**Product**
A radio-controlled hobby quadcopter for one experienced model pilot, who wants a craft he can repair himself after a bad landing. One is made a year. It carries no payload.

**Goals**
- Hover for nine minutes on one charge.
- Flying mass, with battery and propellers: 1.4 kg at most.
- Full-throttle thrust at least twice the flying weight.
- A damaged corner of the frame can be replaced without remaking the rest.

**Must work with what the pilot owns**
- Propellers of 254 mm diameter and 114 mm pitch, with adapters for 5 mm shafts.
- A six-channel 2.4 GHz transmitter.
- A charger with an XT60 lead and a JST XH balance socket. The battery is charged off the craft.

**Size and ground handling**
- Propellers off, it fits a 420 mm square in plan.
- Propeller tips stay at least 50 mm apart.
- On flat ground, the craft can lean 30° over its feet before a propeller touches.
- The battery and whatever holds it stay at least 8 mm above flat ground.

**Loads and surroundings**
- 12 N upward at each rotor at full throttle.
- 40 N upward on any one foot in a landing. Crashes are not a load case.
- Dry weather, outdoors, from short grass or a hard surface.

**Safety**
- One pull by hand cuts all power.
- An audible warning comes before a low battery forces the craft down.
- It is handed over with propellers off and battery unplugged, for the pilot's bench checks.

**Maker**
A one-person model-building workshop. Nothing may need a mould or die made for this craft, and one person must be able to assemble it with hand tools.

# The design

**What the flight and the landing ask**

The propellers set the scale. Two 254 mm discs with 50 mm between them need shafts 304 mm apart. The landing sets the strength: 40 N at a foot far from the centre bends the frame much more than 12 N of thrust does. The mass limit and the nine minutes pull against each other through the battery.

**Design decisions**

1. **Four separate arms between two plates.** I place the shafts 221 mm from the centre. Neighbours are then 221 × √2 = 312.5 mm apart, which leaves 58.5 mm between propeller tips.
   - Two full-length tubes crossing at the centre would save bolts. Stacked, they put one pair of rotors a tube's height above the other; half-lapped, they lose half their depth at the crossing. One bent end would also scrap half the frame.
   - Four arms clamped between an upper and a lower plate keep the rotors level and can be changed one at a time.

2. **Square aluminium tube, 20 × 20 mm with a 1 mm wall.** The section modulus is (20⁴ − 18⁴)/(6 × 20) = 459 mm³.
   - Landing moment at the plate edge: 40 N × (253 − 71) mm = 7,280 N mm, or 16 MPa. If the plate's edge gives, the outer bolt's holes see 40 × 196.5 = 7,860 N mm on about 380 mm³, or 21 MPa. 6063-T6 yields at about 170 MPa.
   - Thrust: 12 × (221 − 71) = 1,800 N mm, or 4 MPa.
   - A 2 mm wall would weigh 144 mm² × 239 mm × 0.0027 g/mm³ = 93 g an arm, against 49 g. That is 176 g more on the craft for strength it doesn't need.
   - The 20 mm height also sets the gap between the plates. A speed controller on its tape takes 12 mm and leaves 8 mm of air over its heat spreader.

3. **Plywood hub plates, 4 mm thick and 142 mm across flats.** The controllers fill the four gaps between the arms.
   - The outermost tie holes leave 4.1 mm of wood at the plate edge, and the plates stay 23 mm clear of the propeller discs in plan.
   - The front and rear controllers hang from the top plate, because the battery deck covers the lower plate there. The side ones sit on the lower plate, because the receiver lies over the place where one of them would need a tie.

4. **Two pilots hold each arm's direction.** An M4 bolt passes through a 4.1 mm hole 56.5 mm from the centre. At 22 mm, the barrel of an M3 tee nut reaches through the plate into the arm's top wall. With the bolt's play in the plate and in the arm, and the barrel's in the arm, that is 0.05 + 0.05 + 0.025 = 0.125 mm over 34.5 mm, or 0.2°.

5. **Legs under the arm ends.** Straight skids under a 142 mm hub would stand 71 mm from the centre line. The propellers reach 283 mm out and sit at least 102 mm up, so they would touch at atan(102/212) = 26° of lean, short of 30°.
   - Legs that slope outward at 45° touch the ground 253 mm from the centre along each arm, and raise the limit to about 44°.
   - They are 12 mm birch plywood, with the face grain running from head to foot so that neither neck nor strut lies far off it.

6. **Shared bolts at the rotor.** The inner bolt of each motor mount also holds the leg. Aluminium sleeves stand inside the tube on the three M3 bolts out here, so tightening can't dent the 1 mm wall. Each frame bolt is drawn to 250 N. Under the smallest flange that is 250/42 = 6 MPa on the plywood.

7. **Direct-drive brushless motors, bought whole.** The size is 35 mm, 1,100 rpm/V, with a 5 mm shaft for the pilot's adapters.
   - Each of the four axes needs about 0.063 N m in hover. The motor gives 0.12 N m lasting and 0.18 N m at its 22 A peak.
   - There is no reducer. The shaft runs in two 5 × 10 × 4 mm ball bearings; the lower one takes the 12 N of thrust, through an E-clip and a washer.
   - A 30 A controller leaves 8 A above the motor's peak.

8. **A three-cell 4,000 mAh pack under the hub.** Nine minutes at an estimated 235 W take 35 Wh. This pack holds 11.1 × 4 = 44.4 Wh. A 3,000 mAh pack would make the craft 73 g lighter, but nine minutes would still take 32 of its 33.3 Wh, and the buzzer would sound first.
   - At 22 mm thick it can't lie in the 20 mm gap, which the arms cross anyway. It hangs under a deck by two straps.
   - Spacers at the deck's ends leave a 4 mm slot for the straps.
   - With arms 50 mm up, 10 mm remains under the doubled strap.

9. **Flight board on foam.** The 51 mm board lies on 6 mm of foam and tape, to soften motor vibration. Nylon stops and screw heads hold it at least 4.4 mm off the plate if pressed, so its pins, which stick out 1.4 mm underneath, can't reach the steel tee nuts.

**Power and signal leads**

- The pack plugs in by one XT60, which is also the hard stop. Two splices feed four controllers through bullet connectors. Plus and minus have opposite genders, so they can't be crossed.
- Three bullets a motor let two phases be swapped to reverse it.
- One controller supplies 5 V to the board, and two jumpers pass it on to the receiver. Six more carry the channels.
- A sense lead reads the pack. The board's buzzer sounds at 10.5 V; the controllers cut back at 9 V.

**Making the pieces**

- Arms: sawn from stock tube and drilled in a jig. Exposed holes and the open tip are broken by 0.3 mm, since loose motor leads lie there.
- Plates, deck and spacers: routed from one thickness of birch plywood, so all keep to flat outlines and round holes.
- Deck dowels: sawn from 6 mm beech rod.
- Legs: routed on their side; nut seats and bolt holes follow.
- Pads: cut from foam sheet and foam tape.
- Flight board: four-layer FR4, with ground and 5 V on the inner planes.
- Bought: motors with mounts, controllers, receiver, battery, connectors and fasteners.

**Assembly and service**

1. Screw the mounts under the motors. Glue dowels, spacers and deck under the lower plate.
2. Drive the tee nuts into the top plate. Tape two controllers to each plate and thread their ties.
3. Set the arms on their outer bolts and tee-nut barrels, add the lower plate, then the inner bolts, then the outer lock nuts.
4. Drop in the sleeves. Bolt on motors, then legs.
5. Stick down board and receiver, plug in the leads and strap on the pack so that the craft balances.
6. Hand the craft over with the battery unplugged. The pilot checks the turning directions through the fused lead, without propellers, then takes that lead out, closes and trims the ties, ties down every loose wire and fits the propellers. The throttle cap is then measured and set before he flies.

To change an arm, take off its motor and leg, remove its two hub bolts and loosen the others until it drops off the tee-nut barrel. The inner bolts are reached through the deck, with the pack off and its pad peeled back.

**Check against the brief**

- Nine minutes' hover: to be tested. I estimate 190 W at 1,159 g. At 1,335 g, power rises to about 190 × (1,335/1,159)^1.5 = 235 W, or 35 of 44.4 Wh. At the full 1.4 kg it would be 252 W, or 38 Wh.
- Mass up to 1.4 kg: not shown yet. The estimates for pieces, wire and propellers add up to about 1,335 g, 300 g of it the pack. That leaves 65 g for the handle, its grip and any error in the estimates, so the finished craft must be weighed with both.
- Thrust twice the weight: to be tested in bursts; beyond them, missed by my estimates. Peak over hover torque gives 0.18/0.063 = 2.9 at 1,335 g, or 2.7 at 1.4 kg, for bursts of five seconds. Held to 60 A after that, the pack gives 666 W; twice 1,335 g takes about 235 × 2^1.5 = 665 W, with nothing in hand, and twice 1.4 kg takes 713 W. The capped setting also draws less than 60 A as the pack runs down, so the lasting thrust may fall below twice the weight even before the pull handle is added. The motors' lasting torque gives only 0.12/0.063 = 1.9. Before release the craft must become lighter, or get motors and a main connector with higher lasting ratings.
- Replaceable corner: met.
- Propellers, transmitter and charger: propellers and charger met, by the 5 mm shafts and the XT60 and XH plugs. The transmitter is to be tested, since the six-channel receiver must share its radio protocol.
- 420 mm square: met, 379 mm over the feet.
- Tips 50 mm apart: met, 58.5 mm.
- 30° lean: met, about 44°.
- 8 mm under the battery: met, 10 mm. Its loose leads hang lower until tied up.
- 12 N at a rotor and 40 N on a foot: to be tested. The arm sees at most about 21 MPa and the leg's neck 8.5 MPa, which both bear easily; the bending of the hub plates is not worked out, and must be before release.
- Dry weather, short grass or a hard surface: to be tested; the plywood has no coating.
- No mould or die, and assembly by one person with hand tools: met.
- Handed over with propellers off and battery unplugged: met.
- One-pull cut-off: missed while the propellers turn; with them off, one pull at the XT60 does it. When they turn, a hand there is within their reach, and a pull from further out would drag the light craft along. It needs a stiff pull handle with a fixed grip to squeeze it against, both ending outside the discs and coming off with the propellers. Still to be worked out are how the handle holds the plug, where the grip fastens to the frame, and how both pass between two discs, 58.5 mm apart, to end more than 283 mm out.
- Low-battery warning: to be tested in flight.

**Weak spots**

- Full throttle draws 4 × 22 = 88 A through an XT60 rated at 60 A lasting. A few seconds should warm its contacts by about 25 K; longer bursts are out. The flight board senses no current, so I program it to cap the throttle once a burst has lasted five seconds, at the setting that draws 60 A in all on a full pack. That setting is measured before the first flight, with the craft tied down and a clamp meter on the pack's red lead, put on before the pack is plugged in and read from outside the discs.
- There is no fuse, since a blown one would drop the craft. A short on the bench could set the pack alight, so I hand over a short XT60 lead with a 10 A fuse in its plus wire. The first plug-in after any work goes through it, with the propellers off: four motors running free take about 4 A. It can't carry a hover, and comes out before the propellers go on. From then on nothing breaks a short by itself, and I have yet to ask the pilot whether he will fly that way.
- The legs have no spring and are not sized for a crash.
- Some leads and the receiver's aerial lie under the propeller discs, so tying down comes before the propellers.

**Open points**

The model that follows lacks the pull handle and its grip, which hold up its release, as do the lasting thrust and the bending of the hub plates. It also leaves out the fused lead, which must be made before the first plug-in, and the flight board's components, its buzzer among them. The setting of the throttle cap is still to be measured.

design.py (build123d, millimetres) builds the pieces and their assembly, and ends with product, the parts list, where each made piece names the folder of its shop programs. Its other words: bodies: what moves as one, the first standing still; joins: how the copies of a body hold; joints: a tree, each at 0 in the pose drawn; cables: drawn only; order: each copy with the way it comes from, and how far; show: about six seconds of the product at work; in_place: wound, tied or threaded where it sits; yearly: how many are made in a year; spec: the ratings, loads, sizes and flows of such a product; drives: what moves each axis; balances: it walks, flies, swims or balances. Part 1 of 2:

FILE: design.py
"""Homemade X quadcopter on aluminium tube arms, as it stands on the bench: propellers off, battery unplugged, ties threaded but open."""
from math import cos, radians, sin, tan

from build123d import *


# Arms. The nose points to -x. Along an arm, r runs out from the centre and t across it.
ARM_ANGLES = (45, 135, 225, 315)
ROTORS = ("rear right", "front right", "front left", "rear left")
TUBE = 20
TUBE_WALL = 1
TUBE_EDGE = 0.4
ARM_ROOT = 11
ARM_TIP = 250
ARM_BOTTOM = 50
ARM_TOP = ARM_BOTTOM + TUBE
INNER_BOLT_R = 22
OUTER_BOLT_R = 56.5
LEG_BOLT_R = 180
MOTOR_R = 221
SPARE_HOLES_R, SPARE_HOLE = (79, 93), 4.5
SHAFT_RELIEF = 8  # in the top wall, under the end of the shaft
M3_CLEAR, M3_CLOSE, M4_CLOSE = 3.4, 3.2, 4.1  # the frame's bolts fit closely, and locate what they clamp
M3_SINK = 6.3  # ISO 7046, head flush
M3_DEEP_SINK = 6.8  # ISO 7046 under the face
M3_WASHER, M3_LOCK_WASHER, M4_WASHER = (3.2, 9, 0.8), (3.1, 6.2, 0.8), (4.3, 9, 0.8)  # ISO 7093, DIN 127, ISO 7089
M3_NUT, M4_NUT = (3, 5.5, 8, 4.6), (4, 7, 10, 5.8)  # thread, across flats, flange, height
CRUSH_SLEEVE, CRUSH_HOLE = (3.2, 4.5, TUBE - TUBE_WALL), 4.6  # dropped through the top wall onto the bottom one, so that a bolt can't dent the tube
CHAMFER = 0.3

# Hub
PLATE_AF, PLY = 142, 4
PLATE_TOP = ARM_TOP + PLY
PLATE_BOTTOM = ARM_BOTTOM - PLY
DECK_L, DECK_W, DECK_CORNER = 142, 58, 2
DECK_BOTTOM = PLATE_BOTTOM - 2 * PLY  # under a plywood spacer at each end; the straps pass between the spacers
DECK_ACCESS = 10  # passes an inner hub bolt with its washers
SPACER_L = 24
SPACER_X = (DECK_L - SPACER_L) / 2
DOWEL_D, DOWEL_HOLE, DOWEL_L, DOWEL_X, DOWEL_Y = 6, 6.1, 3 * PLY, 56, 18  # they locate the three layers, whose glued faces carry the pack
TIE_HOLE, TIE_PITCH, TIE_SPAN = 3.7, 26, 26  # the edges of a tie rub in its holes
TEE_FLANGE, TEE_T, TEE_BARREL, TEE_L = 10, 0.8, 4.25, PLY + TUBE_WALL  # M3; the barrel goes on through the arm's top wall, as its dowel
TEE_HOLE, TEE_SEAT = 4.2, 4.3  # in the top plate, and in the arm
INNER_BOLT_L = 30  # ends inside its tee nut

# Legs
LEG_T, LEG_DEPTH, LEG_ANGLE = 12, 13, 45
FOOT_R = 253
LEG_HEAD_R, LEG_HEAD_THIN, LEG_HEAD_THICK = 172, 4.5, 9
LEG_KNEE = 4  # radius under the knee
LEG_SEAM, LEG_SEAM_END = 0.3, 3  # depth of the line along the middle of each side of the strut, and its end under the arm
LEG_GRAIN = LEG_ANGLE / 2  # the face grain runs from head to foot, so that neither neck nor strut lies on the bias
NUT_SEAT = 9
NUT_SEAT_DEPTHS = (4.8, 7)  # wood left over each nut seat

# Cross mount, sold with the motor, for the 19 x 25 mm M3 pattern of 35 mm outrunners
CROSS_T = 2.5
CROSS_HOLES, CROSS_EAR, CROSS_BLEND, CROSS_EDGE = 42, 8.5, 8, 0.5
CROSS_BORE = 10.5
MOTOR_HOLES = (19, 25)
MOUNT_BOLTS_R = (MOTOR_R - CROSS_HOLES / 2, MOTOR_R + CROSS_HOLES / 2)
MOTOR_Z = ARM_TOP + CROSS_T
LEAD_SIDES = (180, 0, 0, 180)  # the way each motor's leads leave it
BELL_TURNS = (80, -65, -20, 75)

# Motor, bought whole and balanced: 3530 size, 1100 rpm/V. Heights count from the underside of its base.
CAN_D = 35
FOOT_D, FOOT_H, RIM_Z, BASE_H = 30, 4.2, 5.8, 6.8
WINDOW_L, WINDOW_H, WINDOW_Z, WINDOW_END = 8, 3.2, 2.5, 11
WELL_D, WELL_Z = 29, 5.8  # room for the coil ends; the screws stop short of its floor
VENT_D, VENT_R = 6, 10.5
SHOULDER_D, POST_D, POST_H, POST_BORE = 13.6, 12, 20, 8.8
BEARING_ID, BEARING_OD, BEARING_W = 5, 10, 4  # MR105ZZ
BEARING_SEAT = 9.99  # N7, a light press
BASE_M = 3
STATOR_D, STATOR_Z, STACK, TEETH = 28, 9.3, 8, 12
STATOR_BORE, YOKE_D, TOOTH_W, SHOE_T, SLOT_GAP = 12.04, 15.6, 2, 0.9, 1.6
COIL_IN, COIL_OUT, COIL_THIN, COIL_THICK = 8, 12.6, 0.9, 1.9
RING_Z, RING_H = 7.3, 13
RING_BORE = 32.4
MAGNETS, MAGNET_T, MAGNET_L, MAGNET_ARC = 14, 1.7, STACK, 16  # north and south in turn, over a gap of 0.5; 1.6 T in the ring
BELL_Z = RING_Z + RING_H
SPIGOT_D, SPIGOT_H, BELL_ROOM_D, BELL_ROOF = 32.48, 3, 29, 22.6  # pressed in the ring, 0.08 tight
MAGNET_RIB_H, MAGNET_PLAY = 2, 0.6  # ribs on the bell's spigot space the magnets; degrees of play
BOSS_D = 6.4  # bears on the upper inner ring
BELL_RIM, BELL_TOP, BELL_TOP_D = 21.9, 26.3, 32
HUB_D, HUB_TOP = 11.5, 30
HUB_BORE = 5.02  # the shaft keeps the bearings' size; the set screws take up the end play
BELL_VENTS, VENT_TURN, VENT_NOSE_R, VENT_NOSE = 6, 33, 8.3, 2.1
VENT_EDGES = ((85, -27), (235, -62))  # where each edge leaves the nose, and its bearing at the rim
ADAPTER_HOLES, ADAPTER_R, ADAPTER_M = 3, 8, 2
GRUB_M, GRUB_L, GRUB_Z, GRUB_TURNS = 2.5, 3, 28.1, (0, 120)
SHAFT_D, SHAFT_TOP = 5, 46.3  # takes a 5 mm collet adapter
SHAFT_END, SHAFT_FLAT, SHAFT_FLAT_L = -2.5, 0.3, 3.2
THRUST_WASHER = (5.1, 6.8, 0.5)
CLIP_GROOVE, CLIP_D, CLIP_T, GROOVE_W = 4, 9, 0.7, 0.8  # DIN 6799 size 4
CLIP_Z = -THRUST_WASHER[2] - CLIP_T  # thrust pulls the lower flank of the groove against the clip
GROOVE_TOP = CLIP_Z + GROOVE_W
LEAD_D, LEAD_PITCH, LEAD_JOINT, LEAD_SLEEVE, LEAD_SLEEVE_END = 3, 3.5, 19, (11, 4.4), 25
WINDING_END_D, WINDING_END_PITCH = 1, 2.6

# Flight board, on the 45 mm hole square of all-in-one boards; headers at 2.54 mm
PAD_W, PAD_T, TAPE_T = 62, 5, 1
PAD_NUT_HOLE, PAD_HEAD_HOLE = TEE_FLANGE + 0.5, 6.5  # only the tape is open round the tee nuts: the foam covers them
BOARD_STOP = (3.2, 6, 2)  # with the screws' heads these keep the pins off the tee nuts when the foam is pressed
BOARD_W, BOARD_T, BOARD_CORNER, BOARD_HOLES, BOARD_HOLE = 51, 1.6, 2, 45, 3.2
BOARD_Z = PLATE_TOP + TAPE_T + PAD_T
BOARD_TOP = BOARD_Z + BOARD_T
PITCH, PIN, PIN_HOLE, PIN_OUT, PIN_TAIL = 2.54, 0.64, 1, 6, 3
WAYS = 8
INPUT_WAYS = WAYS + 1  # the receiver's jumpers, and the lead that senses the pack
INPUT_AT, OUTPUT_AT, PROGRAMMER_AT = (0.3, -22), (15.5, -7.5), (21, 10)
SERVO_ROWS = (2, 3, 0, 1)  # the output row of each controller; the first one feeds the board
HOUSING_L = 14
CRIMP_DEPTH, CONTACT_GRIP = 4, 0.04
RECEIVER = (45, 23, 13.5)
RECEIVER_AT, RECEIVER_TURN = (-24, 66), -20  # stuck down level, with its middle over the plate
RECEIVER_EDGE, RECEIVER_SEAM, RECEIVER_LABEL = 1.5, 11.3, (35, 17)
AERIAL, AERIAL_D, AERIAL_BOSS = (-24, 0, -4), 1.2, (3.6, 1.5)
RECEIVER_WALL, RECEIVER_WAYS, RECEIVER_BAY = 1, 7, 4
RECEIVER_PAD_INSET = 0.5  # from the plate's edge

# Speed controllers, one in each gap between the arms
ESC_L, ESC_W, ESC_H, ESC_R = 54, 23, 11, 52
ESC_BODY, ESC_MOUTH = 40, (17, 7)
ESC_SKIN, ESC_BOARD_Z, ESC_BOARD_T, ESC_WIRE_Z = 0.4, 6.6, 1.2, 5
ESC_BOARD = (38, ESC_W - 2 * ESC_SKIN)  # the sleeve is shrunk tight over its edges
ESC_PAD, ESC_OUT = 15, ESC_L / 2 - 2  # where the wires are soldered, and where they leave
TAPE = (34, 16, TAPE_T)
TIE_W, TIE_T, TIE_HEAD = 3.6, 1.2, (6.4, 6.2, 4.6)

# Battery, 3S 4000 mAh
PACK, PACK_SKIN = (146, 50, 22), 0.4
PACK_PAD = (120, 44, 2)  # keeps the pack from sliding
PACK_PAD_HOLE = 7.5  # lets a driver reach the inner hub bolts
PACK_Z = DECK_BOTTOM - PACK_PAD[2] - PACK[2]
CELL = (137.4, 49.2, 7.06)
PACK_TABS = -66.5  # x of the board that joins the cells' tabs
PACK_LEADS = ((17, 29), (17, 19))  # y and z of the black and the red lead
BALANCE_LEADS = (12, 22)
PACK_MOUTH, PACK_MOUTH_AT = (28, 7), (-5, 28)  # the wrap is open over the foam at the leads' end
PACK_FOAM = (30, 14)
STRAP_W, STRAP_T, STRAP_X, STRAP_LAP = 20, 2, 30, 12

# Connectors and wire
MAIN_D, POWER_D, PHASE_D, SIGNAL_D = 4.2, 2.8, 2.6, 1.3
BULLET_CUP, BULLET_FACE, SOCKET_CUP, HOUSING_END, WRAP_END = 10, 16, 26, 34, 42
HOUSING_STEP = 24
SOCKET_EXTRA = SOCKET_CUP - BULLET_FACE - (BULLET_FACE - BULLET_CUP)  # a socket is so much longer than a plug's body
PHASE_SLEEVE, MINUS_SLEEVE, PLUS_SLEEVE = 11, 14, BULLET_FACE + SOCKET_EXTRA  # the live plus socket is sleeved to its mouth
XT60_W, XT60_T, XT60_L, XT60_PITCH, XT60_CUP, XT60_SLEEVE = 16, 8, 16, 7.2, 18, 17
XT60_GRIP = (4.5, 11, 0.3)
SPLICE_L = 25
SPLICE_JOINT = (9, 14)
RESISTOR_D, RESISTOR_L = 1.7, 3.4  # in the red splice, between its four branches
BALANCE_PITCH = 2.5  # JST XH

UP = (Align.CENTER, Align.CENTER, Align.MIN)
DOWN = (Align.CENTER, Align.CENTER, Align.MAX)
AHEAD = (Align.MIN, Align.CENTER, Align.CENTER)


def polar(r, angle):
    return r * cos(radians(angle)), r * sin(radians(angle))


def turned(points, axis=Axis.Z):
    """A solid of revolution: (radius, z) about Z, or (x, radius) about X."""
    with BuildPart() as part:
        with BuildSketch(Plane.XZ):
            with BuildLine():
                Polyline(*points, close=True)
            make_face()
        revolve(axis=axis)
    return part.part


# ---------------------------------------------------------------- frame

SLEEVED_R = (LEG_BOLT_R, *MOUNT_BOLTS_R)
# r, and the diameter in the top and in the bottom wall
ARM_HOLES = [(INNER_BOLT_R, TEE_SEAT, M3_CLOSE), (OUTER_BOLT_R, M4_CLOSE, M4_CLOSE), *((r, CRUSH_HOLE, M3_CLOSE) for r in SLEEVED_R)]
INNER_BOLTS = [polar(INNER_BOLT_R, a) for a in ARM_ANGLES]
OUTER_BOLTS = [polar(OUTER_BOLT_R, a) for a in ARM_ANGLES]
TIE_HOLES = [(side * (ESC_R + u * TIE_SPAN / 2), v * TIE_PITCH / 2) for side in (1, -1) for u in (1, -1) for v in (1, -1)]
SIDE_TIE_HOLES = [(y, x) for x, y in TIE_HOLES]
DOWELS = [(u * DOWEL_X, v * DOWEL_Y) for u in (1, -1) for v in (1, -1)]
SPACER_DOWELS = [(DOWEL_X - SPACER_X, v * DOWEL_Y) for v in (1, -1)]
LEG_BOLTS_R = (LEG_BOLT_R, MOUNT_BOLTS_R[0])
BOARD_SCREWS = [(u * BOARD_HOLES / 2, v * BOARD_HOLES / 2) for u, v in ((1, 1), (-1, 1), (-1, -1), (1, -1))]


def make_arm():
    with BuildPart() as arm:
        with BuildSketch(Plane.YZ.offset(ARM_ROOT)):
            RectangleRounded(TUBE, TUBE, TUBE_EDGE)
            RectangleRounded(TUBE - 2 * TUBE_WALL, TUBE - 2 * TUBE_WALL, TUBE_EDGE, mode=Mode.SUBTRACT)
        extrude(amount=ARM_TIP - ARM_ROOT)
        chamfer(arm.faces().sort_by(Axis.X)[-1].edges(), CHAMFER)  # the open tip, outside and inside
        for r, top, bottom in ARM_HOLES:
            for turn, d in ((0, top), (180, bottom)):
                with Locations(Rot(turn, 0, 0) * Pos(r, 0, TUBE / 2)):
                    CounterSinkHole(d / 2, d / 2 + CHAMFER, TUBE / 2, counter_sink_angle=90)
        with Locations(*[Rot(turn, 0, 0) * Pos(r, 0, TUBE / 2) for r in SPARE_HOLES_R for turn in (90, -90)]):
            CounterSinkHole(SPARE_HOLE / 2, SPARE_HOLE / 2 + CHAMFER, TUBE / 2, counter_sink_angle=90)
        with Locations((MOTOR_R, 0, TUBE / 2)):
            Hole(SHAFT_RELIEF / 2, 2 * TUBE_WALL)
    return arm.part


# The holes of each plywood piece: what they are for, places, diameter, and the face that has their lead-in
TOP_PLATE_HOLES = [("tee nut holes", INNER_BOLTS, TEE_HOLE, "top"), ("outer bolt holes", OUTER_BOLTS, M4_CLOSE, "top"), ("cable tie holes", TIE_HOLES, TIE_HOLE, None)]
LOWER_PLATE_HOLES = [("inner bolt holes", INNER_BOLTS, M3_CLOSE, "under"), ("outer bolt holes", OUTER_BOLTS, M4_CLOSE, "top"), ("cable tie holes", SIDE_TIE_HOLES, TIE_HOLE, None),
                     ("dowel holes", DOWELS, DOWEL_HOLE, "under")]
DECK_HOLES = [("ways for the inner bolts", INNER_BOLTS, DECK_ACCESS, None), ("dowel holes", DOWELS, DOWEL_HOLE, "top")]
SPACER_HOLES = [("dowel holes", SPACER_DOWELS, DOWEL_HOLE, "top")]


def plywood(outline, holes):
    with BuildPart() as sheet:
        extrude(outline, amount=PLY)
        for _, places, d, face in holes:
            with Locations(*[Location((x, y, 0), (180, 0, 0)) if face == "under" else Pos(x, y, PLY) for x, y in places]):
                if face:
                    CounterSinkHole(d / 2, d / 2 + CHAMFER, counter_sink_angle=90)
                else:
                    Hole(d / 2)
    return sheet.part


def plate_outline(inset=0):
    with BuildSketch() as octagon:
        RegularPolygon(PLATE_AF / 2 - inset, 8, major_radius=False, rotation=22.5)
    return octagon.sketch


def make_hub_plate():
    return plywood(plate_outline(), TOP_PLATE_HOLES)


def make_lower_hub_plate():
    return plywood(plate_outline(), LOWER_PLATE_HOLES)


def make_battery_deck():
    with BuildSketch() as deck:
        RectangleRounded(DECK_L, DECK_W, DECK_CORNER)
    return plywood(deck.sketch, DECK_HOLES)


def make_deck_spacer():
    with BuildSketch() as strip:
        RectangleRounded(SPACER_L, DECK_W, DECK_CORNER)
    return plywood(strip.sketch, SPACER_HOLES)


def make_deck_dowel():
    with BuildPart() as dowel:
        Cylinder(DOWEL_D / 2, DOWEL_L, align=UP)
    return dowel.part


def leg_outline():
    """The leg's side, as r and height over the floor."""
    run = 1 / tan(radians(LEG_ANGLE))
    toe = (FOOT_R + LEG_DEPTH * sin(radians(LEG_ANGLE)), LEG_DEPTH * cos(radians(LEG_ANGLE)))
    knee = (FOOT_R - (ARM_BOTTOM - LEG_HEAD_THICK) * run, ARM_BOTTOM - LEG_HEAD_THICK)
    with BuildSketch() as side:
        Polygon((FOOT_R, 0), toe, (toe[0] - (ARM_BOTTOM - toe[1]) * run, ARM_BOTTOM), (LEG_HEAD_R, ARM_BOTTOM), (LEG_HEAD_R, ARM_BOTTOM - LEG_HEAD_THIN), knee, align=None)
        fillet(side.vertices().sort_by_distance((*knee, 0))[0], LEG_KNEE)
    return side.sketch


def leg_seam():
    """The strut's middle line, as r and height: from just beyond the foot to under the arm."""
    foot = Vector(FOOT_R, 0) + Vector(*polar(LEG_DEPTH / 2, 90 - LEG_ANGLE))
    way = Vector(*polar(1, 180 - LEG_ANGLE))
    return foot - way, foot + way * ((ARM_BOTTOM - LEG_SEAM_END - foot.Y) / way.Y)


def make_leg():
    start, end = leg_seam()
    with BuildPart() as leg:
        with BuildSketch(Plane.XZ):
            add(leg_outline())
        extrude(amount=LEG_T / 2, both=True)
        for r, left in zip(LEG_BOLTS_R, NUT_SEAT_DEPTHS):
            with Locations((r, 0, ARM_BOTTOM)):
                CounterSinkHole(M3_CLOSE / 2, M3_CLOSE / 2 + CHAMFER, LEG_HEAD_THICK, counter_sink_angle=90)
            with Locations((r, 0, ARM_BOTTOM - left)):
                Cylinder(NUT_SEAT / 2, LEG_HEAD_THICK, align=DOWN, mode=Mode.SUBTRACT)
        with BuildSketch(Plane((start.X, 0, start.Y), x_dir=(0, 1, 0), z_dir=(end.X - start.X, 0, end.Y - start.Y))):
            with GridLocations(LEG_T, 0, 2, 1):
                RegularPolygon(LEG_SEAM, 4)
        extrude(amount=(end - start).length, mode=Mode.SUBTRACT)
    return leg.part


CROSS_EARS = [polar(CROSS_HOLES / 2, a) for a in (0, 90, 180, 270)]
CROSS_SCREWS = [polar(MOTOR_HOLES[k % 2] / 2, 90 * k) for k in range(4)]


def make_cross_mount():
    with BuildPart() as cross:
        with BuildSketch() as outline:
            SlotCenterToCenter(CROSS_HOLES, CROSS_EAR)
            SlotCenterToCenter(CROSS_HOLES, CROSS_EAR, rotation=90)
            fillet(outline.vertices().sort_by_distance((0, 0, 0))[:4], CROSS_BLEND)
        extrude(amount=CROSS_T)
        fillet(cross.faces().sort_by(Axis.Z)[-1].edges(), CROSS_EDGE)
        Hole(CROSS_BORE / 2)
        with Locations(*[Pos(x, y, CROSS_T) for x, y in CROSS_EARS]):
            CounterSinkHole(M3_CLEAR / 2, M3_SINK / 2, counter_sink_angle=90)
        with Locations(*[Location((x, y, 0), (180, 0, 0)) for x, y in CROSS_SCREWS]):
            CounterSinkHole(M3_CLEAR / 2, M3_DEEP_SINK / 2, counter_sink_angle=90)
    return cross.part


# ---------------------------------------------------------------- motor

BASE_SCREWS = [polar(MOTOR_HOLES[k % 2] / 2, 45 + 90 * k) for k in range(4)]
BASE_VENTS = [polar(VENT_R, 90 * k) for k in range(4)]
ADAPTER_PLACES = [polar(ADAPTER_R, 360 * k / ADAPTER_HOLES) for k in range(ADAPTER_HOLES)]


def make_motor_base():
    seat, c = BEARING_SEAT / 2, CHAMFER
    with BuildPart() as base:
        add(turned([(seat + c, 0), (FOOT_D / 2, 0), (FOOT_D / 2, FOOT_H), (CAN_D / 2, RIM_Z), (CAN_D / 2, BASE_H), (SHOULDER_D / 2, BASE_H),
                    (SHOULDER_D / 2, STATOR_Z), (POST_D / 2, STATOR_Z), (POST_D / 2, POST_H - c), (POST_D / 2 - c, POST_H), (seat + c, POST_H), (seat, POST_H - c),
                    (seat, POST_H - BEARING_W), (POST_BORE / 2, POST_H - BEARING_W), (POST_BORE / 2, BEARING_W), (seat, BEARING_W), (seat, c)]))
        with BuildSketch(Plane.XY.offset(WELL_Z)):
            Circle(WELL_D / 2)
            Circle(SHOULDER_D / 2, mode=Mode.SUBTRACT)
        extrude(amount=BASE_H - WELL_Z, mode=Mode.SUBTRACT)
        with Locations(*BASE_VENTS):
            Hole(VENT_D / 2)
        with Locations(*BASE_SCREWS):
            Hole(BASE_M / 2)
        for k in range(4):
            with BuildSketch(Plane.YZ.rotated((0, 0, 90 * k)).offset(WINDOW_END)):
                with Locations((0, WINDOW_Z)):
                    SlotOverall(WINDOW_L, WINDOW_H)
            extrude(amount=CAN_D / 2, mode=Mode.SUBTRACT)
    return base.part


def vent_outline():
    """One swept vent of the end bell: a round nose and two arcs that run out through the rim."""
    nose = Vector(VENT_NOSE_R, 0)
    starts = [nose + Vector(*polar(VENT_NOSE, a)) for a, _ in VENT_EDGES]
    ends = [Vector(*polar(CAN_D / 2 + 1, b)) for _, b in VENT_EDGES]
    with BuildSketch() as vent:
        with BuildLine():
            ThreePointArc(starts[0], nose - Vector(VENT_NOSE, 0), starts[1])
            for start, end, (a, _), way in zip(starts, ends, VENT_EDGES, (-90, 90)):
                TangentArc(start, end, tangent=polar(1, a + way))
            Polyline(ends[0], ends[0] * 1.25, ends[1] * 1.25, ends[1])
        make_face()
    return vent.sketch


def make_end_bell():
    bore, c = HUB_BORE / 2, CHAMFER
    with BuildPart() as bell:
        add(turned([(bore, POST_H), (BOSS_D / 2, POST_H), (BOSS_D / 2, BELL_ROOF), (BELL_ROOM_D / 2, BELL_ROOF), (BELL_ROOM_D / 2, BELL_Z - SPIGOT_H),
                    (SPIGOT_D / 2 - c, BELL_Z - SPIGOT_H), (SPIGOT_D / 2, BELL_Z - SPIGOT_H + c), (SPIGOT_D / 2, BELL_Z), (CAN_D / 2, BELL_Z), (CAN_D / 2, BELL_RIM),
                    (BELL_TOP_D / 2, BELL_TOP), (HUB_D / 2, BELL_TOP), (HUB_D / 2, HUB_TOP - c), (HUB_D / 2 - c, HUB_TOP), (bore + c, HUB_TOP), (bore, HUB_TOP - c)]))
        with BuildSketch(Plane.XY.offset(BELL_Z - SPIGOT_H)):
            Circle(SPIGOT_D / 2 - c)
            Circle(BELL_ROOM_D / 2, mode=Mode.SUBTRACT)
            with PolarLocations(0, MAGNETS):
                Polygon((0, 0), *[polar(CAN_D, side * (MAGNET_ARC + MAGNET_PLAY) / 2) for side in (-1, 1)], align=None, mode=Mode.SUBTRACT)
        extrude(amount=-MAGNET_RIB_H)
        with BuildSketch(Plane.XY.offset(BELL_RIM)):
            with PolarLocations(0, BELL_VENTS, VENT_TURN):
                add(vent_outline())
        extrude(amount=HUB_TOP - BELL_RIM, mode=Mode.SUBTRACT)
        with Locations(*ADAPTER_PLACES):
            Hole(ADAPTER_M / 2)
        for a in GRUB_TURNS:
            with Locations(Rot(0, 0, a) * Pos(0, 0, GRUB_Z) * Rot(0, 90, 0)):
                Cylinder(GRUB_M / 2, HUB_D, align=UP, mode=Mode.SUBTRACT)
    return bell.part


def make_flux_ring():
    inner, outer, c = RING_BORE / 2, CAN_D / 2, CHAMFER
    return turned([(inner, RING_Z), (outer, RING_Z), (outer, BELL_Z), (inner + c, BELL_Z), (inner, BELL_Z - c)])


def make_motor_shaft():
    r, c = SHAFT_D / 2, CHAMFER
    with BuildPart() as shaft:
        add(turned([(0, SHAFT_END), (r - c, SHAFT_END), (r, SHAFT_END + c), (r, CLIP_Z), (CLIP_GROOVE / 2, CLIP_Z),
                    (CLIP_GROOVE / 2, GROOVE_TOP), (r, GROOVE_TOP), (r, SHAFT_TOP - c), (r - c, SHAFT_TOP), (0, SHAFT_TOP)]))
        with Locations((r - SHAFT_FLAT, 0, GRUB_Z)):
            Box(r, SHAFT_D, SHAFT_FLAT_L, align=AHEAD, mode=Mode.SUBTRACT)
    return shaft.part


def make_magnet():
    with BuildPart() as magnet:
        with BuildSketch(Plane.XZ.rotated((0, 0, -MAGNET_ARC / 2))):
            with Locations((RING_BORE / 2, BELL_Z - SPIGOT_H)):
                Rectangle(MAGNET_T, MAGNET_L, align=(Align.MAX, Align.MAX))
        revolve(axis=Axis.Z, revolution_arc=MAGNET_ARC)
    return magnet.part


def make_stator_core():
    with BuildPart() as core:
        with BuildSketch(Plane.XY.offset(STATOR_Z)):
            Circle(STATOR_D / 2)
            Circle(STATOR_D / 2 - SHOE_T, mode=Mode.SUBTRACT)
            with PolarLocations(STATOR_D / 2, TEETH, start_angle=180 / TEETH):
                Rectangle(4 * SHOE_T, SLOT_GAP, mode=Mode.SUBTRACT)
            with PolarLocations((STATOR_D - SHOE_T) / 4, TEETH):
                Rectangle((STATOR_D - SHOE_T) / 2, TOOTH_W)
            Circle(YOKE_D / 2)
            Circle(STATOR_BORE / 2, mode=Mode.SUBTRACT)
        extrude(amount=STACK)
        chamfer(core.edges().filter_by(GeomType.CIRCLE).sort_by(SortBy.RADIUS)[:2], CHAMFER)
    return core.part


def make_stator_winding():
    """Twelve coils, fuller toward the shoes, and the wires that cross over between them."""
    middle = STATOR_Z + STACK / 2
    with BuildPart() as coil:
        for x, t in ((COIL_IN, COIL_THIN), (COIL_OUT, COIL_THICK)):
            with BuildSketch(Plane.YZ.offset(x)):
                with Locations((0, middle)):
                    RectangleRounded(TOOTH_W + 2 * t, STACK + 2 * t, t)
        loft()
        with Locations((0, 0, middle)):
            Box(STATOR_D, TOOTH_W, STACK, mode=Mode.SUBTRACT)
    with BuildPart() as winding:
        with PolarLocations(0, TEETH):
            add(coil.part)
        top = STATOR_Z + STACK
        add(turned([(COIL_IN - 0.6, top + 0.2), (COIL_IN + 0.5, top + 0.2), (COIL_IN + 0.5, top + 0.8), (COIL_IN - 0.6, top + 0.8)]))
    return winding.part


def make_bearing_outer():
    r, w, c = BEARING_OD / 2, BEARING_W, 0.15
    return turned([(4.2, 0), (r - c, 0), (r, c), (r, w - c), (r - c, w), (4.2, w), (4.2, w - 0.2), (3.3, w - 0.2), (3.3, 0.2), (4.2, 0.2)])


def make_bearing_inner():
    return make_washer(BEARING_ID, BOSS_D, BEARING_W)


def make_e_clip():
    with BuildPart() as clip:
        with BuildSketch():
            Circle(CLIP_D / 2)
            Circle(CLIP_GROOVE / 2, mode=Mode.SUBTRACT)
            Polygon((0, -1.7), (CLIP_D / 2, -2.2), (CLIP_D / 2, 2.2), (0, 1.7), align=None, mode=Mode.SUBTRACT)
        extrude(amount=CLIP_T)
    return clip.part


def make_lead_sleeve():
    """Each joint between a winding's end and its lead has a sleeve of its own, and one more is shrunk over the three; the nose sits in a window of the base."""
    with BuildPart() as sleeve:
        for x, w, h in ((FOOT_D / 2 - 1, WINDOW_L, WINDOW_H), (FOOT_D / 2 + 1, WINDOW_L, WINDOW_H), (LEAD_JOINT - 1, *LEAD_SLEEVE), (LEAD_SLEEVE_END, *LEAD_SLEEVE)):
            with BuildSketch(Plane.YZ.offset(x)):
                with Locations((0, WINDOW_Z)):
                    SlotOverall(w, h)
        loft(ruled=True)
        for x0, x1, pitch, d in ((FOOT_D / 2 - 1, LEAD_JOINT, WINDING_END_PITCH, WINDING_END_D + 0.4), (LEAD_JOINT, LEAD_SLEEVE_END, LEAD_PITCH, LEAD_D + 0.1)):
            with BuildSketch(Plane.YZ.offset(x0)):
                with Locations((0, WINDOW_Z)):
                    with GridLocations(pitch, 0, 3, 1):
                        Circle(d / 2)
            extrude(amount=x1 - x0, mode=Mode.SUBTRACT)
    return sleeve.part


# ---------------------------------------------------------------- fasteners

def make_washer(bore, outside, thickness):
    with BuildPart() as washer:
        Cylinder(outside / 2, thickness, align=UP)
        Hole(bore / 2)
    return washer.part


def shank(d, length):
    return [(0, -length), (0.39 * d, -length), (d / 2, -length + 0.11 * d)]


def cross_recess(top):
    with BuildPart() as recess:
        with BuildSketch(Plane.XY.offset(top)):
            Rectangle(3.2, 0.7)
            Rectangle(0.7, 3.2)
        extrude(amount=-1.6)
        add(turned([(0, top - 1.8), (1.8, top), (0, top)]), mode=Mode.INTERSECT)
    return recess.part


def hexagon(af, height):
    corner = af / 2 / cos(radians(30))
    drop = (corner - af / 2) * tan(radians(30))
    with BuildPart() as head:
        with BuildSketch():
            RegularPolygon(af / 2, 6, major_radius=False)
        extrude(amount=height)
        add(turned([(0, 0), (af / 2 - 0.1, 0), (corner + 0.1, drop + 0.1), (corner + 0.1, height - drop - 0.1), (af / 2 - 0.1, height), (0, height)]), mode=Mode.INTERSECT)
    return head.part


def make_sunk_screw(length):
    """ISO 7046 M3."""
    with BuildPart() as screw:
        add(turned([*shank(3, length), (1.5, -1.65), (2.8, -0.35), (2.8, 0), (0, 0)]))
        add(cross_recess(0), mode=Mode.SUBTRACT)
    return screw.part


def make_pan_screw(length):
    """DIN 7985 M3."""
    with BuildPart() as screw:
        add(turned([*shank(3, length), (1.5, 0), (2.8, 0), (2.8, 2.4), (0, 2.4)]))
        fillet(screw.faces().sort_by(Axis.Z)[-1].edges(), 0.8)
        add(cross_recess(2.4), mode=Mode.SUBTRACT)
    return screw.part


def make_set_screw():
    with BuildPart() as screw:
        add(turned([*shank(GRUB_M, GRUB_L), (GRUB_M / 2, 0), (0, 0)]))
        with BuildSketch():
            RegularPolygon(1.3 / 2, 6, major_radius=False)
        extrude(amount=-1.2, mode=Mode.SUBTRACT)
    return screw.part


def make_outer_hub_bolt():
    with BuildPart() as bolt:
        add(turned([*shank(4, 40), (2, 0), (0, 0)]))
        add(hexagon(7, 2.8))
    return bolt.part


def make_board_nut():
    with BuildPart() as nut:
        add(hexagon(5.5, 2.4))
        Hole(3 / 2)
    return nut.part


def make_lock_nut(m, af, flange, height):
    """With a smooth flange and a nylon ring, after DIN 6926."""
    body, collar = m, 0.47 * af
    with BuildPart() as nut:
        add(hexagon(af, body))
        add(turned([(0, 0), (flange / 2, 0), (flange / 2, 0.15 * m), (collar, 0.3 * m), (collar, height - 0.5), (0.4 * af, height), (0, height)]))
        Hole(m / 2)
    return nut.part


def make_tee_nut():
    with BuildPart() as nut:  # without the four prongs that sink in the wood
        Cylinder(TEE_FLANGE / 2, TEE_T, align=UP)
        Cylinder(TEE_BARREL / 2, TEE_L, align=DOWN)
        Hole(3 / 2)
    return nut.part


# ---------------------------------------------------------------- flight board and receiver

def pin_grid(columns, rows, at=(0, 0)):
    return [(at[0] + (i - (columns - 1) / 2) * PITCH, at[1] + (j - (rows - 1) / 2) * PITCH) for j in range(rows) for i in range(columns)]


INPUT_PINS, OUTPUT_PINS, PROGRAMMER_PINS = pin_grid(INPUT_WAYS, 1, INPUT_AT), pin_grid(3, WAYS, OUTPUT_AT), pin_grid(2, 3, PROGRAMMER_AT)


def make_flight_board():
    with BuildPart() as board:
        with BuildSketch():
            RectangleRounded(BOARD_W, BOARD_W, BOARD_CORNER)
        extrude(amount=BOARD_T)
        with Locations(*BOARD_SCREWS):
            Hole(BOARD_HOLE / 2)
        with Locations(*INPUT_PINS, *OUTPUT_PINS, *PROGRAMMER_PINS):
            Hole(PIN_HOLE / 2)
    return board.part


def foam_strip(length, width, thickness, places, hole):
    with BuildPart() as strip:
        with BuildSketch():
            RectangleRounded(length, width, 1)
        extrude(amount=thickness)
        with Locations(*places):
            Hole(hole / 2)
    return strip.part


def make_board_pad():
    return foam_strip(PAD_W, PAD_W, PAD_T, BOARD_SCREWS, PAD_HEAD_HOLE)


def make_board_tape():
    return foam_strip(PAD_W, PAD_W, TAPE_T, INNER_BOLTS, PAD_NUT_HOLE)


def make_battery_pad():
    return foam_strip(*PACK_PAD, INNER_BOLTS, PACK_PAD_HOLE)


def make_receiver_pad():
    """Double-sided foam tape under all of the receiver that lies over the plate."""
    with BuildPart() as pad:
        with BuildSketch() as outline:
            Rectangle(*(v - 2 * RECEIVER_EDGE for v in RECEIVER[:2]))
            add((Pos(*RECEIVER_AT) * Rot(0, 0, RECEIVER_TURN)).inverse() * plate_outline(RECEIVER_PAD_INSET), mode=Mode.INTERSECT)
            fillet(outline.vertices(), 1)
        extrude(amount=TAPE_T)
    return pad.part


def make_header(columns, rows):
    with BuildPart() as header:
        Box(columns * PITCH, rows * PITCH, PITCH, align=UP)
        with Locations(*[(x, y, -PIN_TAIL) for x, y in pin_grid(columns, rows)]):
            Box(PIN, PIN, PIN_TAIL + PITCH + PIN_OUT, align=UP)
    return header.part


def make_pin_housing(ways):
    """Crimp housing for 2.54 mm pins; the pin enters at z = 0, the wire at the top."""
    with BuildPart() as housing:
        Box(ways * PITCH - 0.04, PITCH - 0.04, HOUSING_L, align=UP)
        with Locations(*pin_grid(ways, 1)):
            Box(PIN - CONTACT_GRIP, PIN - CONTACT_GRIP, PIN_OUT + 0.5, align=UP, mode=Mode.SUBTRACT)
            with Locations((0, 0, HOUSING_L)):
                Box(1.9, 1.9, CRIMP_DEPTH, align=DOWN, mode=Mode.SUBTRACT)
    return housing.part


RECEIVER_FACE = RECEIVER[0] / 2 - RECEIVER_BAY
RECEIVER_PINS = [(y, RECEIVER[2] / 2 + z) for y, z in pin_grid(RECEIVER_WAYS, 3)]


def make_receiver_case():
    length, width, height = RECEIVER
    with BuildPart() as case:
        Box(length, width, height, align=UP)
        fillet(case.edges(), RECEIVER_EDGE)
        with Locations(Location((-length / 2, 0, height / 2), (0, -90, 0))):
            Cone(AERIAL_BOSS[0] / 2, AERIAL_D, AERIAL_BOSS[1], align=UP)
        with BuildSketch(Plane.XY.offset(RECEIVER_SEAM)):  # between the tub and its lid
            Rectangle(length + 1, width + 1)
            RectangleRounded(length - 0.6, width - 0.6, RECEIVER_EDGE - 0.3, mode=Mode.SUBTRACT)
        extrude(amount=0.3, mode=Mode.SUBTRACT)
        with Locations((0, 0, height / 2)):
            Box(*(v - 2 * RECEIVER_WALL for v in RECEIVER), mode=Mode.SUBTRACT)
            Box(length, RECEIVER_WAYS * PITCH + 0.6, 3 * PITCH + 0.6, align=AHEAD, mode=Mode.SUBTRACT)
            Cylinder(0.8, length, rotation=(0, -90, 0), align=UP, mode=Mode.SUBTRACT)  # aerial
        with Locations((-2, 0, height)):
            Box(*RECEIVER_LABEL, 0.3, align=DOWN, mode=Mode.SUBTRACT)  # label recess
    return case.part


def make_receiver_board():
    length, width, _ = RECEIVER
    with BuildPart() as board:
        with Locations((-length / 2 + RECEIVER_WALL, 0, RECEIVER_WALL)):
            Box(length / 2 - RECEIVER_WALL + RECEIVER_FACE, width - 2 * RECEIVER_WALL, 1.6, align=(Align.MIN, Align.CENTER, Align.MIN))
        with Locations((-10, 0, RECEIVER_WALL + 1.6)):
            Box(14, 14, 5, align=UP)  # radio can
            with Locations((15, 0)):
                Box(7, 7, 1.4, align=UP)  # decoder
        with Locations((RECEIVER_FACE - PITCH / 2, 0, RECEIVER_WALL + 1.6)):
            Box(PITCH, RECEIVER_WAYS * PITCH, 8, align=UP)
        with Locations(*[(RECEIVER_FACE, y, z) for y, z in RECEIVER_PINS]):
            Box(PIN_OUT, PIN, PIN, align=AHEAD)
    return board.part


def make_receiver_aerial():
    end, z = -RECEIVER[0] / 2, RECEIVER[2] / 2
    with BuildPart() as aerial:
        with BuildLine():
            Line((end + 5.5, 0, z), (end - 2, 0, z))
            TangentArc((end - 2, 0, z), (end + AERIAL[0], AERIAL[1], z + AERIAL[2]), tangent=(-1, 0, 0))
        with BuildSketch(Plane.YZ.offset(end + 5.5)):
            with Locations((0, z)):
                Circle(AERIAL_D / 2)
        sweep()
    return aerial.part


# ---------------------------------------------------------------- speed controller

def esc_skin(inset):
    with BuildPart() as skin:
        for x, (w, h) in ((-ESC_L / 2, ESC_MOUTH), (-ESC_BODY / 2, (ESC_W, ESC_H)), (ESC_BODY / 2, (ESC_W, ESC_H)), (ESC_L / 2, ESC_MOUTH)):
            with BuildSketch(Plane.YZ.offset(x)):
                with Locations((0, ESC_H / 2)):
                    RectangleRounded(w - 2 * inset, h - 2 * inset, 2 - inset)
        loft(ruled=True)
    return skin.part


def make_controller_sleeve():
    with BuildPart() as sleeve:
        add(esc_skin(0))
        add(esc_skin(ESC_SKIN), mode=Mode.SUBTRACT)
    return sleeve.part


def make_controller_board():
    with BuildPart() as board:
        with Locations((0, 0, ESC_BOARD_Z)):
            Box(*ESC_BOARD, ESC_BOARD_T, align=UP)
            with Locations((-7, 5)):
                Box(7, 7, 1.2, align=DOWN)  # processor
            with Locations((-7, -5)):
                Box(6.5, 6, 2.3, align=DOWN)  # 5 V regulator
            with Locations((1 - ESC_PAD, 0), (ESC_PAD - 1, 0)):
                Box(2, 16, 3, align=DOWN)  # solder pads
        with Locations((0, 0, ESC_BOARD_Z + ESC_BOARD_T)):
            with GridLocations(8, 8, 4, 2):
                Box(6, 5, 1, align=UP)  # transistors of the bridge and the regulators
    return board.part


def make_controller_spreader():
    with BuildPart() as spreader:
        with Locations((0, 0, ESC_BOARD_Z + ESC_BOARD_T + 1)):
            Box(34, 18, ESC_H - ESC_SKIN - ESC_BOARD_Z - ESC_BOARD_T - 1, align=UP)
    return spreader.part


def make_controller_capacitor():
    r = (ESC_BOARD_Z - ESC_SKIN) / 2
    with BuildPart() as capacitor:
        with Locations((6, 0, ESC_SKIN + r)):
            Cylinder(r, 15, rotation=(90, 0, 0))
    return capacitor.part


def make_foam_tape():
    with BuildPart() as tape:
        Box(*TAPE, align=UP)
    return tape.part


def make_tie(head, tail):
    """An open cable tie: a U round a controller, up through the plate (top face at z = 0), and on to its head and its tail."""
    floor, half = -(PLY + TAPE[2] + ESC_H), TIE_SPAN / 2
    with BuildPart() as tie:
        with BuildSketch(Plane.XZ):
            with Locations((0, floor - TIE_T)):
                RectangleRounded(TIE_SPAN + TIE_T, -2 * floor, 2 + TIE_T, align=(Align.CENTER, Align.MIN))
            with Locations((0, floor)):
                RectangleRounded(TIE_SPAN - TIE_T, -2 * floor, 2, align=(Align.CENTER, Align.MIN), mode=Mode.SUBTRACT)
            with Locations((0, 1)):
                Rectangle(2 * TIE_SPAN, -2 * floor, align=(Align.CENTER, Align.MIN), mode=Mode.SUBTRACT)
        extrude(amount=TIE_W / 2, both=True)
        for x, end in ((-half, head), (half, tail)):
            root, tip = Vector(x, 0, 1), Vector(end)
            path = Edge.make_bezier(root, root + Vector(0, 0, tip.Z / 3), tip)
            planes = [Plane(path @ (k / 6), x_dir=Vector(0, 1, 0).cross(path % (k / 6)), z_dir=path % (k / 6)) for k in range(7)]
            for k, plane in enumerate(planes):
                with BuildSketch(plane):
                    Rectangle(TIE_T, TIE_W * (0.6 if end is tail and k == 6 else 1))
            loft()
            if end is head:
                with BuildSketch(planes[-1].offset(-1)):
                    with Locations((TIE_T / 2 - TIE_HEAD[2] / 2 + 0.2, 0)):
                        RectangleRounded(TIE_HEAD[2], TIE_HEAD[1], 1)
                extrude(amount=TIE_HEAD[0])
                with Locations(planes[-1].offset(TIE_HEAD[0] / 2 - 0.6)):
                    Box(3 * TIE_HEAD[2], TIE_W + 0.4, TIE_T + 0.4, mode=Mode.SUBTRACT)
    return tie.part


# Where head and tail of each tie end: outward from the controller's middle, along it, and away from the plate
TIES = {"Front tie left": ((-32, -11, 72), (2, -11, 52)), "Front tie right": ((-21, 0, 66), (3, -2, 51)),
        "Rear tie left": ((-45, 13, 114), (10, 4, 56)), "Rear tie right": ((-29, -8, 107), (16, -5, 63)),
        "Side tie front": ((37, -10, 38), (48, 1, 45)), "Side tie rear": ((36, 3, 40), (52, -2, 45))}


# ---------------------------------------------------------------- battery

def make_battery_wrap():
    with BuildPart() as wrap:
        with Locations((0, 0, PACK_Z + PACK[2] / 2)):
            Box(*PACK)
            fillet(wrap.edges(), 2)
        with BuildPart(mode=Mode.SUBTRACT) as room:
            with Locations((0, 0, PACK_Z + PACK[2] / 2)):
                Box(*(v - 2 * PACK_SKIN for v in PACK))
            fillet(room.edges(), 2 - PACK_SKIN)
        with BuildSketch(Plane.YZ.offset(PACK_TABS)):
            with Locations(*PACK_LEADS):
                Circle(MAIN_D / 2 + 0.3)
            with Locations(BALANCE_LEADS):
                SlotOverall(7.5, 2.4, rotation=90)
            with Locations(PACK_MOUTH_AT):
                SlotOverall(*PACK_MOUTH)
        extrude(amount=-PACK[0], mode=Mode.SUBTRACT)
    return wrap.part


def make_battery_cells():
    with BuildPart() as cells:
        with BuildSketch(Plane.YZ.offset(PACK_TABS + BOARD_T)):
            with Locations((0, PACK_Z + PACK[2] / 2)):
                with GridLocations(0, CELL[2], 1, 3):
                    RectangleRounded(CELL[1], CELL[2], 2)
        extrude(amount=CELL[0])
    return cells.part


def make_battery_tab_board():
    with BuildPart() as board:
        with Locations((PACK_TABS, 0, PACK_Z + PACK[2] / 2)):
            Box(BOARD_T, CELL[1] - 3, PACK[2] - 2, align=AHEAD)
    return board.part


def make_battery_end_foam():
    with BuildPart() as foam:
        with BuildSketch(Plane.YZ.offset(PACK_TABS)):
            with Locations((PACK_MOUTH_AT[0], PACK_Z + PACK[2] / 2 + 2)):
                Rectangle(*PACK_FOAM)
        extrude(amount=-(PACK[0] / 2 - PACK_SKIN + PACK_TABS))
    return foam.part


def make_battery_strap():
    top, side, low = DECK_BOTTOM + PLY, DECK_W / 2, PACK[1] / 2
    with BuildPart() as strap:
        with BuildSketch(Plane.YZ):
            inner = Polygon((side, top), (-side, top), (-side, DECK_BOTTOM), (-low, PACK_Z), (low, PACK_Z), (side, DECK_BOTTOM), align=None)
            offset(amount=STRAP_T)
            add(inner, mode=Mode.SUBTRACT)
        extrude(amount=STRAP_W / 2, both=True)
        with BuildSketch(Plane.YZ):  # the free end laps over the first turn
            add(inner)
            offset(amount=2 * STRAP_T)
            add(inner, mode=Mode.SUBTRACT)
            with Locations((0, PACK_Z + STRAP_LAP)):
                Rectangle(2 * DECK_W, DECK_W, align=(Align.CENTER, Align.MIN), mode=Mode.SUBTRACT)
        extrude(amount=STRAP_W / 2, both=True)
    return strap.part


# ---------------------------------------------------------------- connectors, each along its own x

def make_bullet_plug():
    return turned([(BULLET_CUP, 0), (BULLET_CUP, 1.8), (6, 1.8), (6, 2.25), (BULLET_FACE, 2.25), (BULLET_FACE, 1.75), (22.4, 1.75), (23, 1.2), (23, 0)], Axis.X)


def make_bullet_socket():
    return turned([(23.5, 0), (23.5, 1.75), (BULLET_FACE, 1.75), (BULLET_FACE, 2.25), (30, 2.25), (30, 1.8), (SOCKET_CUP, 1.8), (SOCKET_CUP, 0)], Axis.X)


def make_plug_sleeve(end):
    return turned([(0, 1.7), (0, 2.1), (4.5, 2.1), (6, 2.7), (end, 2.7), (end, 2.25), (6, 2.25), (5, 1.7)], Axis.X)


def make_socket_housing():
    ribs = [point for x in (25, 27, 29, 31) for point in ((x, 3.5), (x + 0.2, 3.1), (x + 0.8, 3.1), (x + 1, 3.5))]
    return turned([(BULLET_FACE, 2.25), (BULLET_FACE, 3.1), (HOUSING_STEP, 3.1), (HOUSING_STEP, 3.5), *ribs, (HOUSING_END, 3.5), (HOUSING_END, 2.25)], Axis.X)


def make_tape_wrap():
    return turned([(HOUSING_STEP, 3.5), (HOUSING_STEP, 3.8), (HOUSING_END + 0.5, 3.8), (WRAP_END, 2.1), (WRAP_END, 1.7), (HOUSING_END, 3.5)], Axis.X)


def xt60_section(inset=0):
    """XT60: one end is bevelled, so that it plugs in one way only."""
    with BuildSketch() as section:
        Rectangle(XT60_W - 2 * inset, XT60_T - 2 * inset)
        chamfer(section.vertices().group_by(Axis.X)[-1], 2.5 - inset / 2)
    return section.sketch


def make_xt60(male):
    with BuildPart() as body:
        with BuildSketch(Plane.YZ):
            add(xt60_section())
        extrude(amount=XT60_L)
        with BuildSketch(Plane.YZ):
            if not male:
                add(xt60_section())
            add(xt60_section(0.9 if male else 1), mode=Mode.ADD if male else Mode.SUBTRACT)
        extrude(amount=XT60_L / 2, mode=Mode.SUBTRACT)
        with BuildSketch(Plane.YZ):
            with GridLocations(XT60_PITCH, 0, 2, 1):
                Circle(2.2)
        extrude(amount=XT60_L, mode=Mode.SUBTRACT)
        with Locations(*[(0.75 * XT60_L, -1, side * XT60_T / 2) for side in (1, -1)]):
            Box(*XT60_GRIP[:2], 2 * XT60_GRIP[2], mode=Mode.SUBTRACT)
    return body.part


def make_xt60_contact(male):
    front = [(1.5, 0), (1.5, 1.2), (2, 1.75), (XT60_L / 2, 1.75), (XT60_L / 2, 2.2)] if male else [(8, 0), (8, 1.75), (0.5, 1.75), (0.5, 2.2)]
    return turned([*front, (XT60_CUP, 2.2), (XT60_CUP, 0)], Axis.X)


def make_xt60_sleeve(length, radius):
    return turned([(XT60_L, 2.2), (XT60_L, radius), (XT60_L + 0.7 * length, radius), (XT60_L + length, 2.7), (XT60_L + length, 2.4), (XT60_CUP, 2.4), (XT60_CUP, 2.2)], Axis.X)


def make_splice_joint():
    return turned([(SPLICE_JOINT[0], 0), (SPLICE_JOINT[0], 2.4), (SPLICE_JOINT[1], 3.7), (SPLICE_JOINT[1], 0)], Axis.X)


def make_sense_resistor():
    start, r = SPLICE_JOINT[1], RESISTOR_D / 2
    return turned([(start, 0), (start, r), (start + RESISTOR_L, r), (start + RESISTOR_L, 0)], Axis.X)


def make_splice_sleeve():
    return turned([(0, 2.4), (0, 2.9), (SPLICE_JOINT[0], 2.9), (SPLICE_JOINT[1], 4.2), (SPLICE_L, 4.2), (SPLICE_L, 3.7), (SPLICE_JOINT[1], 3.7), (SPLICE_JOINT[0], 2.4)], Axis.X)


def make_balance_plug():
    with BuildPart() as plug:
        Box(7.5, 10.8, 4.1, align=AHEAD)
        with Locations((0, 0, 0.5)):
            Box(1, 12.3, 5.1, align=AHEAD)
        with Locations((0, 0, 2.3)):
            with GridLocations(0, 3 * BALANCE_PITCH, 1, 2):
                Box(6.5, 0.8, 0.8, align=AHEAD)  # keys
        with GridLocations(0, BALANCE_PITCH, 1, 4):
            Box(3, 1.9, 2.2, align=AHEAD, mode=Mode.SUBTRACT)
            with Locations((5, 0, 0)):
                Box(3, 0.9, 0.9, align=AHEAD, mode=Mode.SUBTRACT)
    return plug.part


# ---------------------------------------------------------------- places

def on_arm(k, r, t, z):
    return (Rot(0, 0, ARM_ANGLES[k]) * Pos(r, t, z)).position

def aimed(start, toward, across=(0, 0, 1)):
    """A place whose x points from start to toward, with y as near to across as it can be."""
    x = (Vector(toward) - Vector(start)).normalized()
    return Plane(Vector(start), x_dir=x, z_dir=x.cross(Vector(across))).location


FLIP = Rot(180, 0, 0)
arms = [Rot(0, 0, a) for a in ARM_ANGLES]
motors = [Pos(*polar(MOTOR_R, a), MOTOR_Z) * Rot(0, 0, side) for a, side in zip(ARM_ANGLES, LEAD_SIDES)]
bells = [motor * Rot(0, 0, a) for motor, a in zip(motors, BELL_TURNS)]
crosses = [motor * Pos(0, 0, -CROSS_T) * Rot(0, 0, 45) for motor in motors]
HANGS = (False, True, False, True)  # the front and rear controllers hang under the top plate; the side ones sit on the lower
tapes = [arm * Rot(0, 0, 135) * (Pos(0, -ESC_R, ARM_TOP) * FLIP if hangs else Pos(0, -ESC_R, ARM_BOTTOM)) for arm, hangs in zip(arms, HANGS)]
controllers = [place * Pos(0, 0, TAPE[2]) for place in tapes]  # each heat spreader faces the open air between the plates
receiver = Pos(*RECEIVER_AT, PLATE_TOP + TAPE_T) * Rot(0, 0, RECEIVER_TURN)
JUMPER_PINS = (14, 19, 16, 15, 17, 18, 6, 13)  # the receiver's pin for each input: six channels, minus, plus
board_housings = [Pos(x, y, BOARD_TOP + PITCH) for x, y in INPUT_PINS]
receiver_housings = [receiver * Pos(RECEIVER_FACE, *RECEIVER_PINS[n]) * Rot(0, 90, 0) for n in JUMPER_PINS]
servo_plugs = [Pos(*OUTPUT_PINS[3 * row + 1], BOARD_TOP + PITCH) for row in SERVO_ROWS]


def tie_place(turn, y, under=False):
    return Rot(0, 0, turn) * Pos(ESC_R, y, PLATE_BOTTOM if under else PLATE_TOP) * (FLIP if under else Pos())


# Bullet connectors of the yellow, black and red lead of each motor: where each starts and what it points to, as r, t, z
PHASE_BULLETS = [
    [((158, 41, 60), (119, 36, 58)), ((147, 32, 55), (106, 26, 54)), ((143, 25, 61), (101, 17, 59))],
    [((148, 0, 84), (115, 23, 69)), ((141, -6, 86), (108, 16, 78)), ((138, -13, 79), (101, 8, 76))],
    [((143, 34, 67), (101, 28, 62)), ((139, 28, 78), (96, 23, 70)), ((137, 14, 70), (96, 15, 68))],
    [((154, 18, 76), (117, 26, 67)), ((148, 11, 76), (108, 18, 69)), ((141, 3, 80), (101, 11, 75))],
]
phase_bullets = [[aimed(on_arm(k, *a), on_arm(k, *b)) for a, b in row] for k, row in enumerate(PHASE_BULLETS)]
# and of the black and red supply wire of each controller, as x, y, z
POWER_BULLETS = [
    [((-45, 14, 78), (-51, 47, 78)), ((-52, 12, 78), (-59, 45, 78))],
    [((-20, -62, 31), (-52, -62, 30)), ((-13, -74, 39), (-44, -74, 28))],
    [((58, -77, 79), (65, -85, 47)), ((43, -66, 80), (60, -95, 70))],
    [((51, -17, 78), (61, 15, 78)), ((43, -11, 78), (53, 21, 78))],
]
power_bullets = [[aimed(a, b) for a, b in row] for row in POWER_BULLETS]
all_phase = [place for row in phase_bullets for place in row]
all_bullets = all_phase + [row[0] for row in power_bullets] + [row[1] for row in power_bullets]
# The two poles have opposite genders, so that red doesn't fit black: on the battery's side plus ends in the sleeved socket, and only minus in a pin
REVERSED = Pos(2 * BULLET_FACE, 0, 0) * Rot(0, 0, 180)
contacts = all_phase + [row[0] for row in power_bullets] + [row[1] * REVERSED for row in power_bullets]
splices = [aimed((-46, -49, 92), (-23, -51, 87)), aimed((-58, -54, 79), (-33, -55, 79))]  # black, red
harness_plug = aimed((-114, -23, 111), (-101, -34, 106), (2, 2, 3))
battery_socket = aimed((-156, -20, 11), (-144, -9, 11))
balance_plug = aimed((-129, -10, 12), (-133, -18, 12), (2, -1, 0))
XT60_POLES = [Pos(0, XT60_PITCH / 2), Pos(0, -XT60_PITCH / 2)]  # minus at the bevelled end, plus

# The points that the loose wires pass through
MOTOR_LEADS = [  # motor to bullet: yellow, black and red of each motor
    [(120, 159, 70), (109, 159, 62), (96, 153, 61)],
    [(119, 154, 70), (108, 150, 61), (94, 139, 58)],
    [(120, 150, 71), (110, 144, 63), (95, 133, 61)],
    [(-122, 151, 75), (-113, 143, 80), (-106, 125, 88)],
    [(-120, 154, 79), (-108, 137, 91), (-100, 122, 91)],
    [(-118, 154, 73), (-106, 137, 77), (-97, 123, 80)],
    [(-120, -157, 73), (-104, -145, 75), (-89, -137, 73)],
    [(-121, -153, 75), (-111, -144, 77), (-95, -135, 80)],
    [(-122, -149, 75), (-115, -139, 74), (-102, -126, 72)],
    [(122, -149, 77), (121, -130, 82), (128, -114, 85)],
    [(120, -150, 75), (119, -129, 77), (119, -113, 79)],
    [(117, -149, 72), (117, -130, 74), (112, -111, 78)],
]
PHASE_WIRES = [  # controller to bullet, in the same order
    [(38, 64, 56), (48, 86, 55)],
    [(38, 60, 56), (48, 76, 55)],
    [(39, 57, 56), (51, 69, 58)],
    [(-65, 38, 62), (-87, 47, 63)],
    [(-60, 38, 63), (-76, 48, 68)],
    [(-57, 39, 63), (-70, 50, 70)],
    [(-36, -61, 56), (-44, -78, 59)],
    [(-37, -59, 58), (-45, -71, 64)],
    [(-38, -56, 57), (-47, -66, 62)],
    [(64, -38, 63), (86, -49, 63)],
    [(61, -39, 63), (76, -49, 64)],
    [(57, -39, 63), (70, -50, 69)],
]
HARNESS_LEADS = [  # XT60 plug to splice: black, red
    [(-72, -47, 97), (-57, -48, 93)],
    [(-82, -53, 90), (-71, -54, 81)],
]
BRANCH_WIRES = [  # splice to bullet: black and red of each controller
    [(-14, -47, 86), (-11, -37, 84), (-16, -30, 83), (-25, -27, 82), (-38, -23, 81), (-44, -8, 78)],
    [(-23, -48, 81), (-22, -37, 84), (-34, -25, 85), (-47, -10, 83)],
    [(-9, -63, 81), (-1, -77, 73), (1, -78, 57), (0, -74, 41), (-7, -66, 32)],
    [(-16, -57, 76), (-3, -68, 77), (4, -80, 68), (4, -82, 52), (-2, -77, 43)],
    [(0, -61, 85), (17, -67, 91), (31, -69, 93), (46, -71, 92)],
    [(-10, -60, 86), (10, -60, 90), (28, -57, 87)],
    [(-5, -53, 80), (15, -48, 79), (35, -42, 82), (46, -28, 79)],
    [(-10, -49, 81), (8, -46, 82), (26, -37, 79), (39, -23, 78)],
]
SUPPLY_WIRES = [  # bullet to controller, in the same order
    [(-56, 59, 79), (-58, 78, 76), (-54, 82, 67), (-48, 76, 58), (-39, 63, 56)],
    [(-64, 58, 79), (-66, 77, 75), (-61, 81, 67), (-51, 75, 59), (-39, 58, 57)],
    [(-64, -60, 34), (-70, -54, 44), (-68, -43, 57), (-58, -36, 62)],
    [(-58, -71, 27), (-72, -63, 36), (-73, -53, 52), (-63, -43, 60), (-53, -36, 63)],
    [(63, -85, 37), (55, -80, 33), (47, -72, 40), (43, -65, 51), (37, -58, 55)],
    [(64, -103, 63), (63, -103, 52), (56, -90, 45), (49, -74, 54), (39, -56, 57)],
    [(66, 31, 80), (79, 42, 81), (84, 52, 70), (77, 53, 61), (62, 42, 60)],
    [(60, 36, 80), (72, 48, 87), (82, 63, 76), (79, 61, 65), (62, 45, 63)],
]
BATTERY_LEADS = [  # battery to XT60 socket: black, red
    [(-92, 16, 26), (-111, 13, 19), (-127, 4, 15)],
    [(-92, 19, 17), (-112, 15, 10), (-127, 4, 7)],
]
BALANCE_WIRES = [  # battery to balance plug
    [(-90, 11, 23), (-106, 10, 14), (-119, 3, 10)],
]
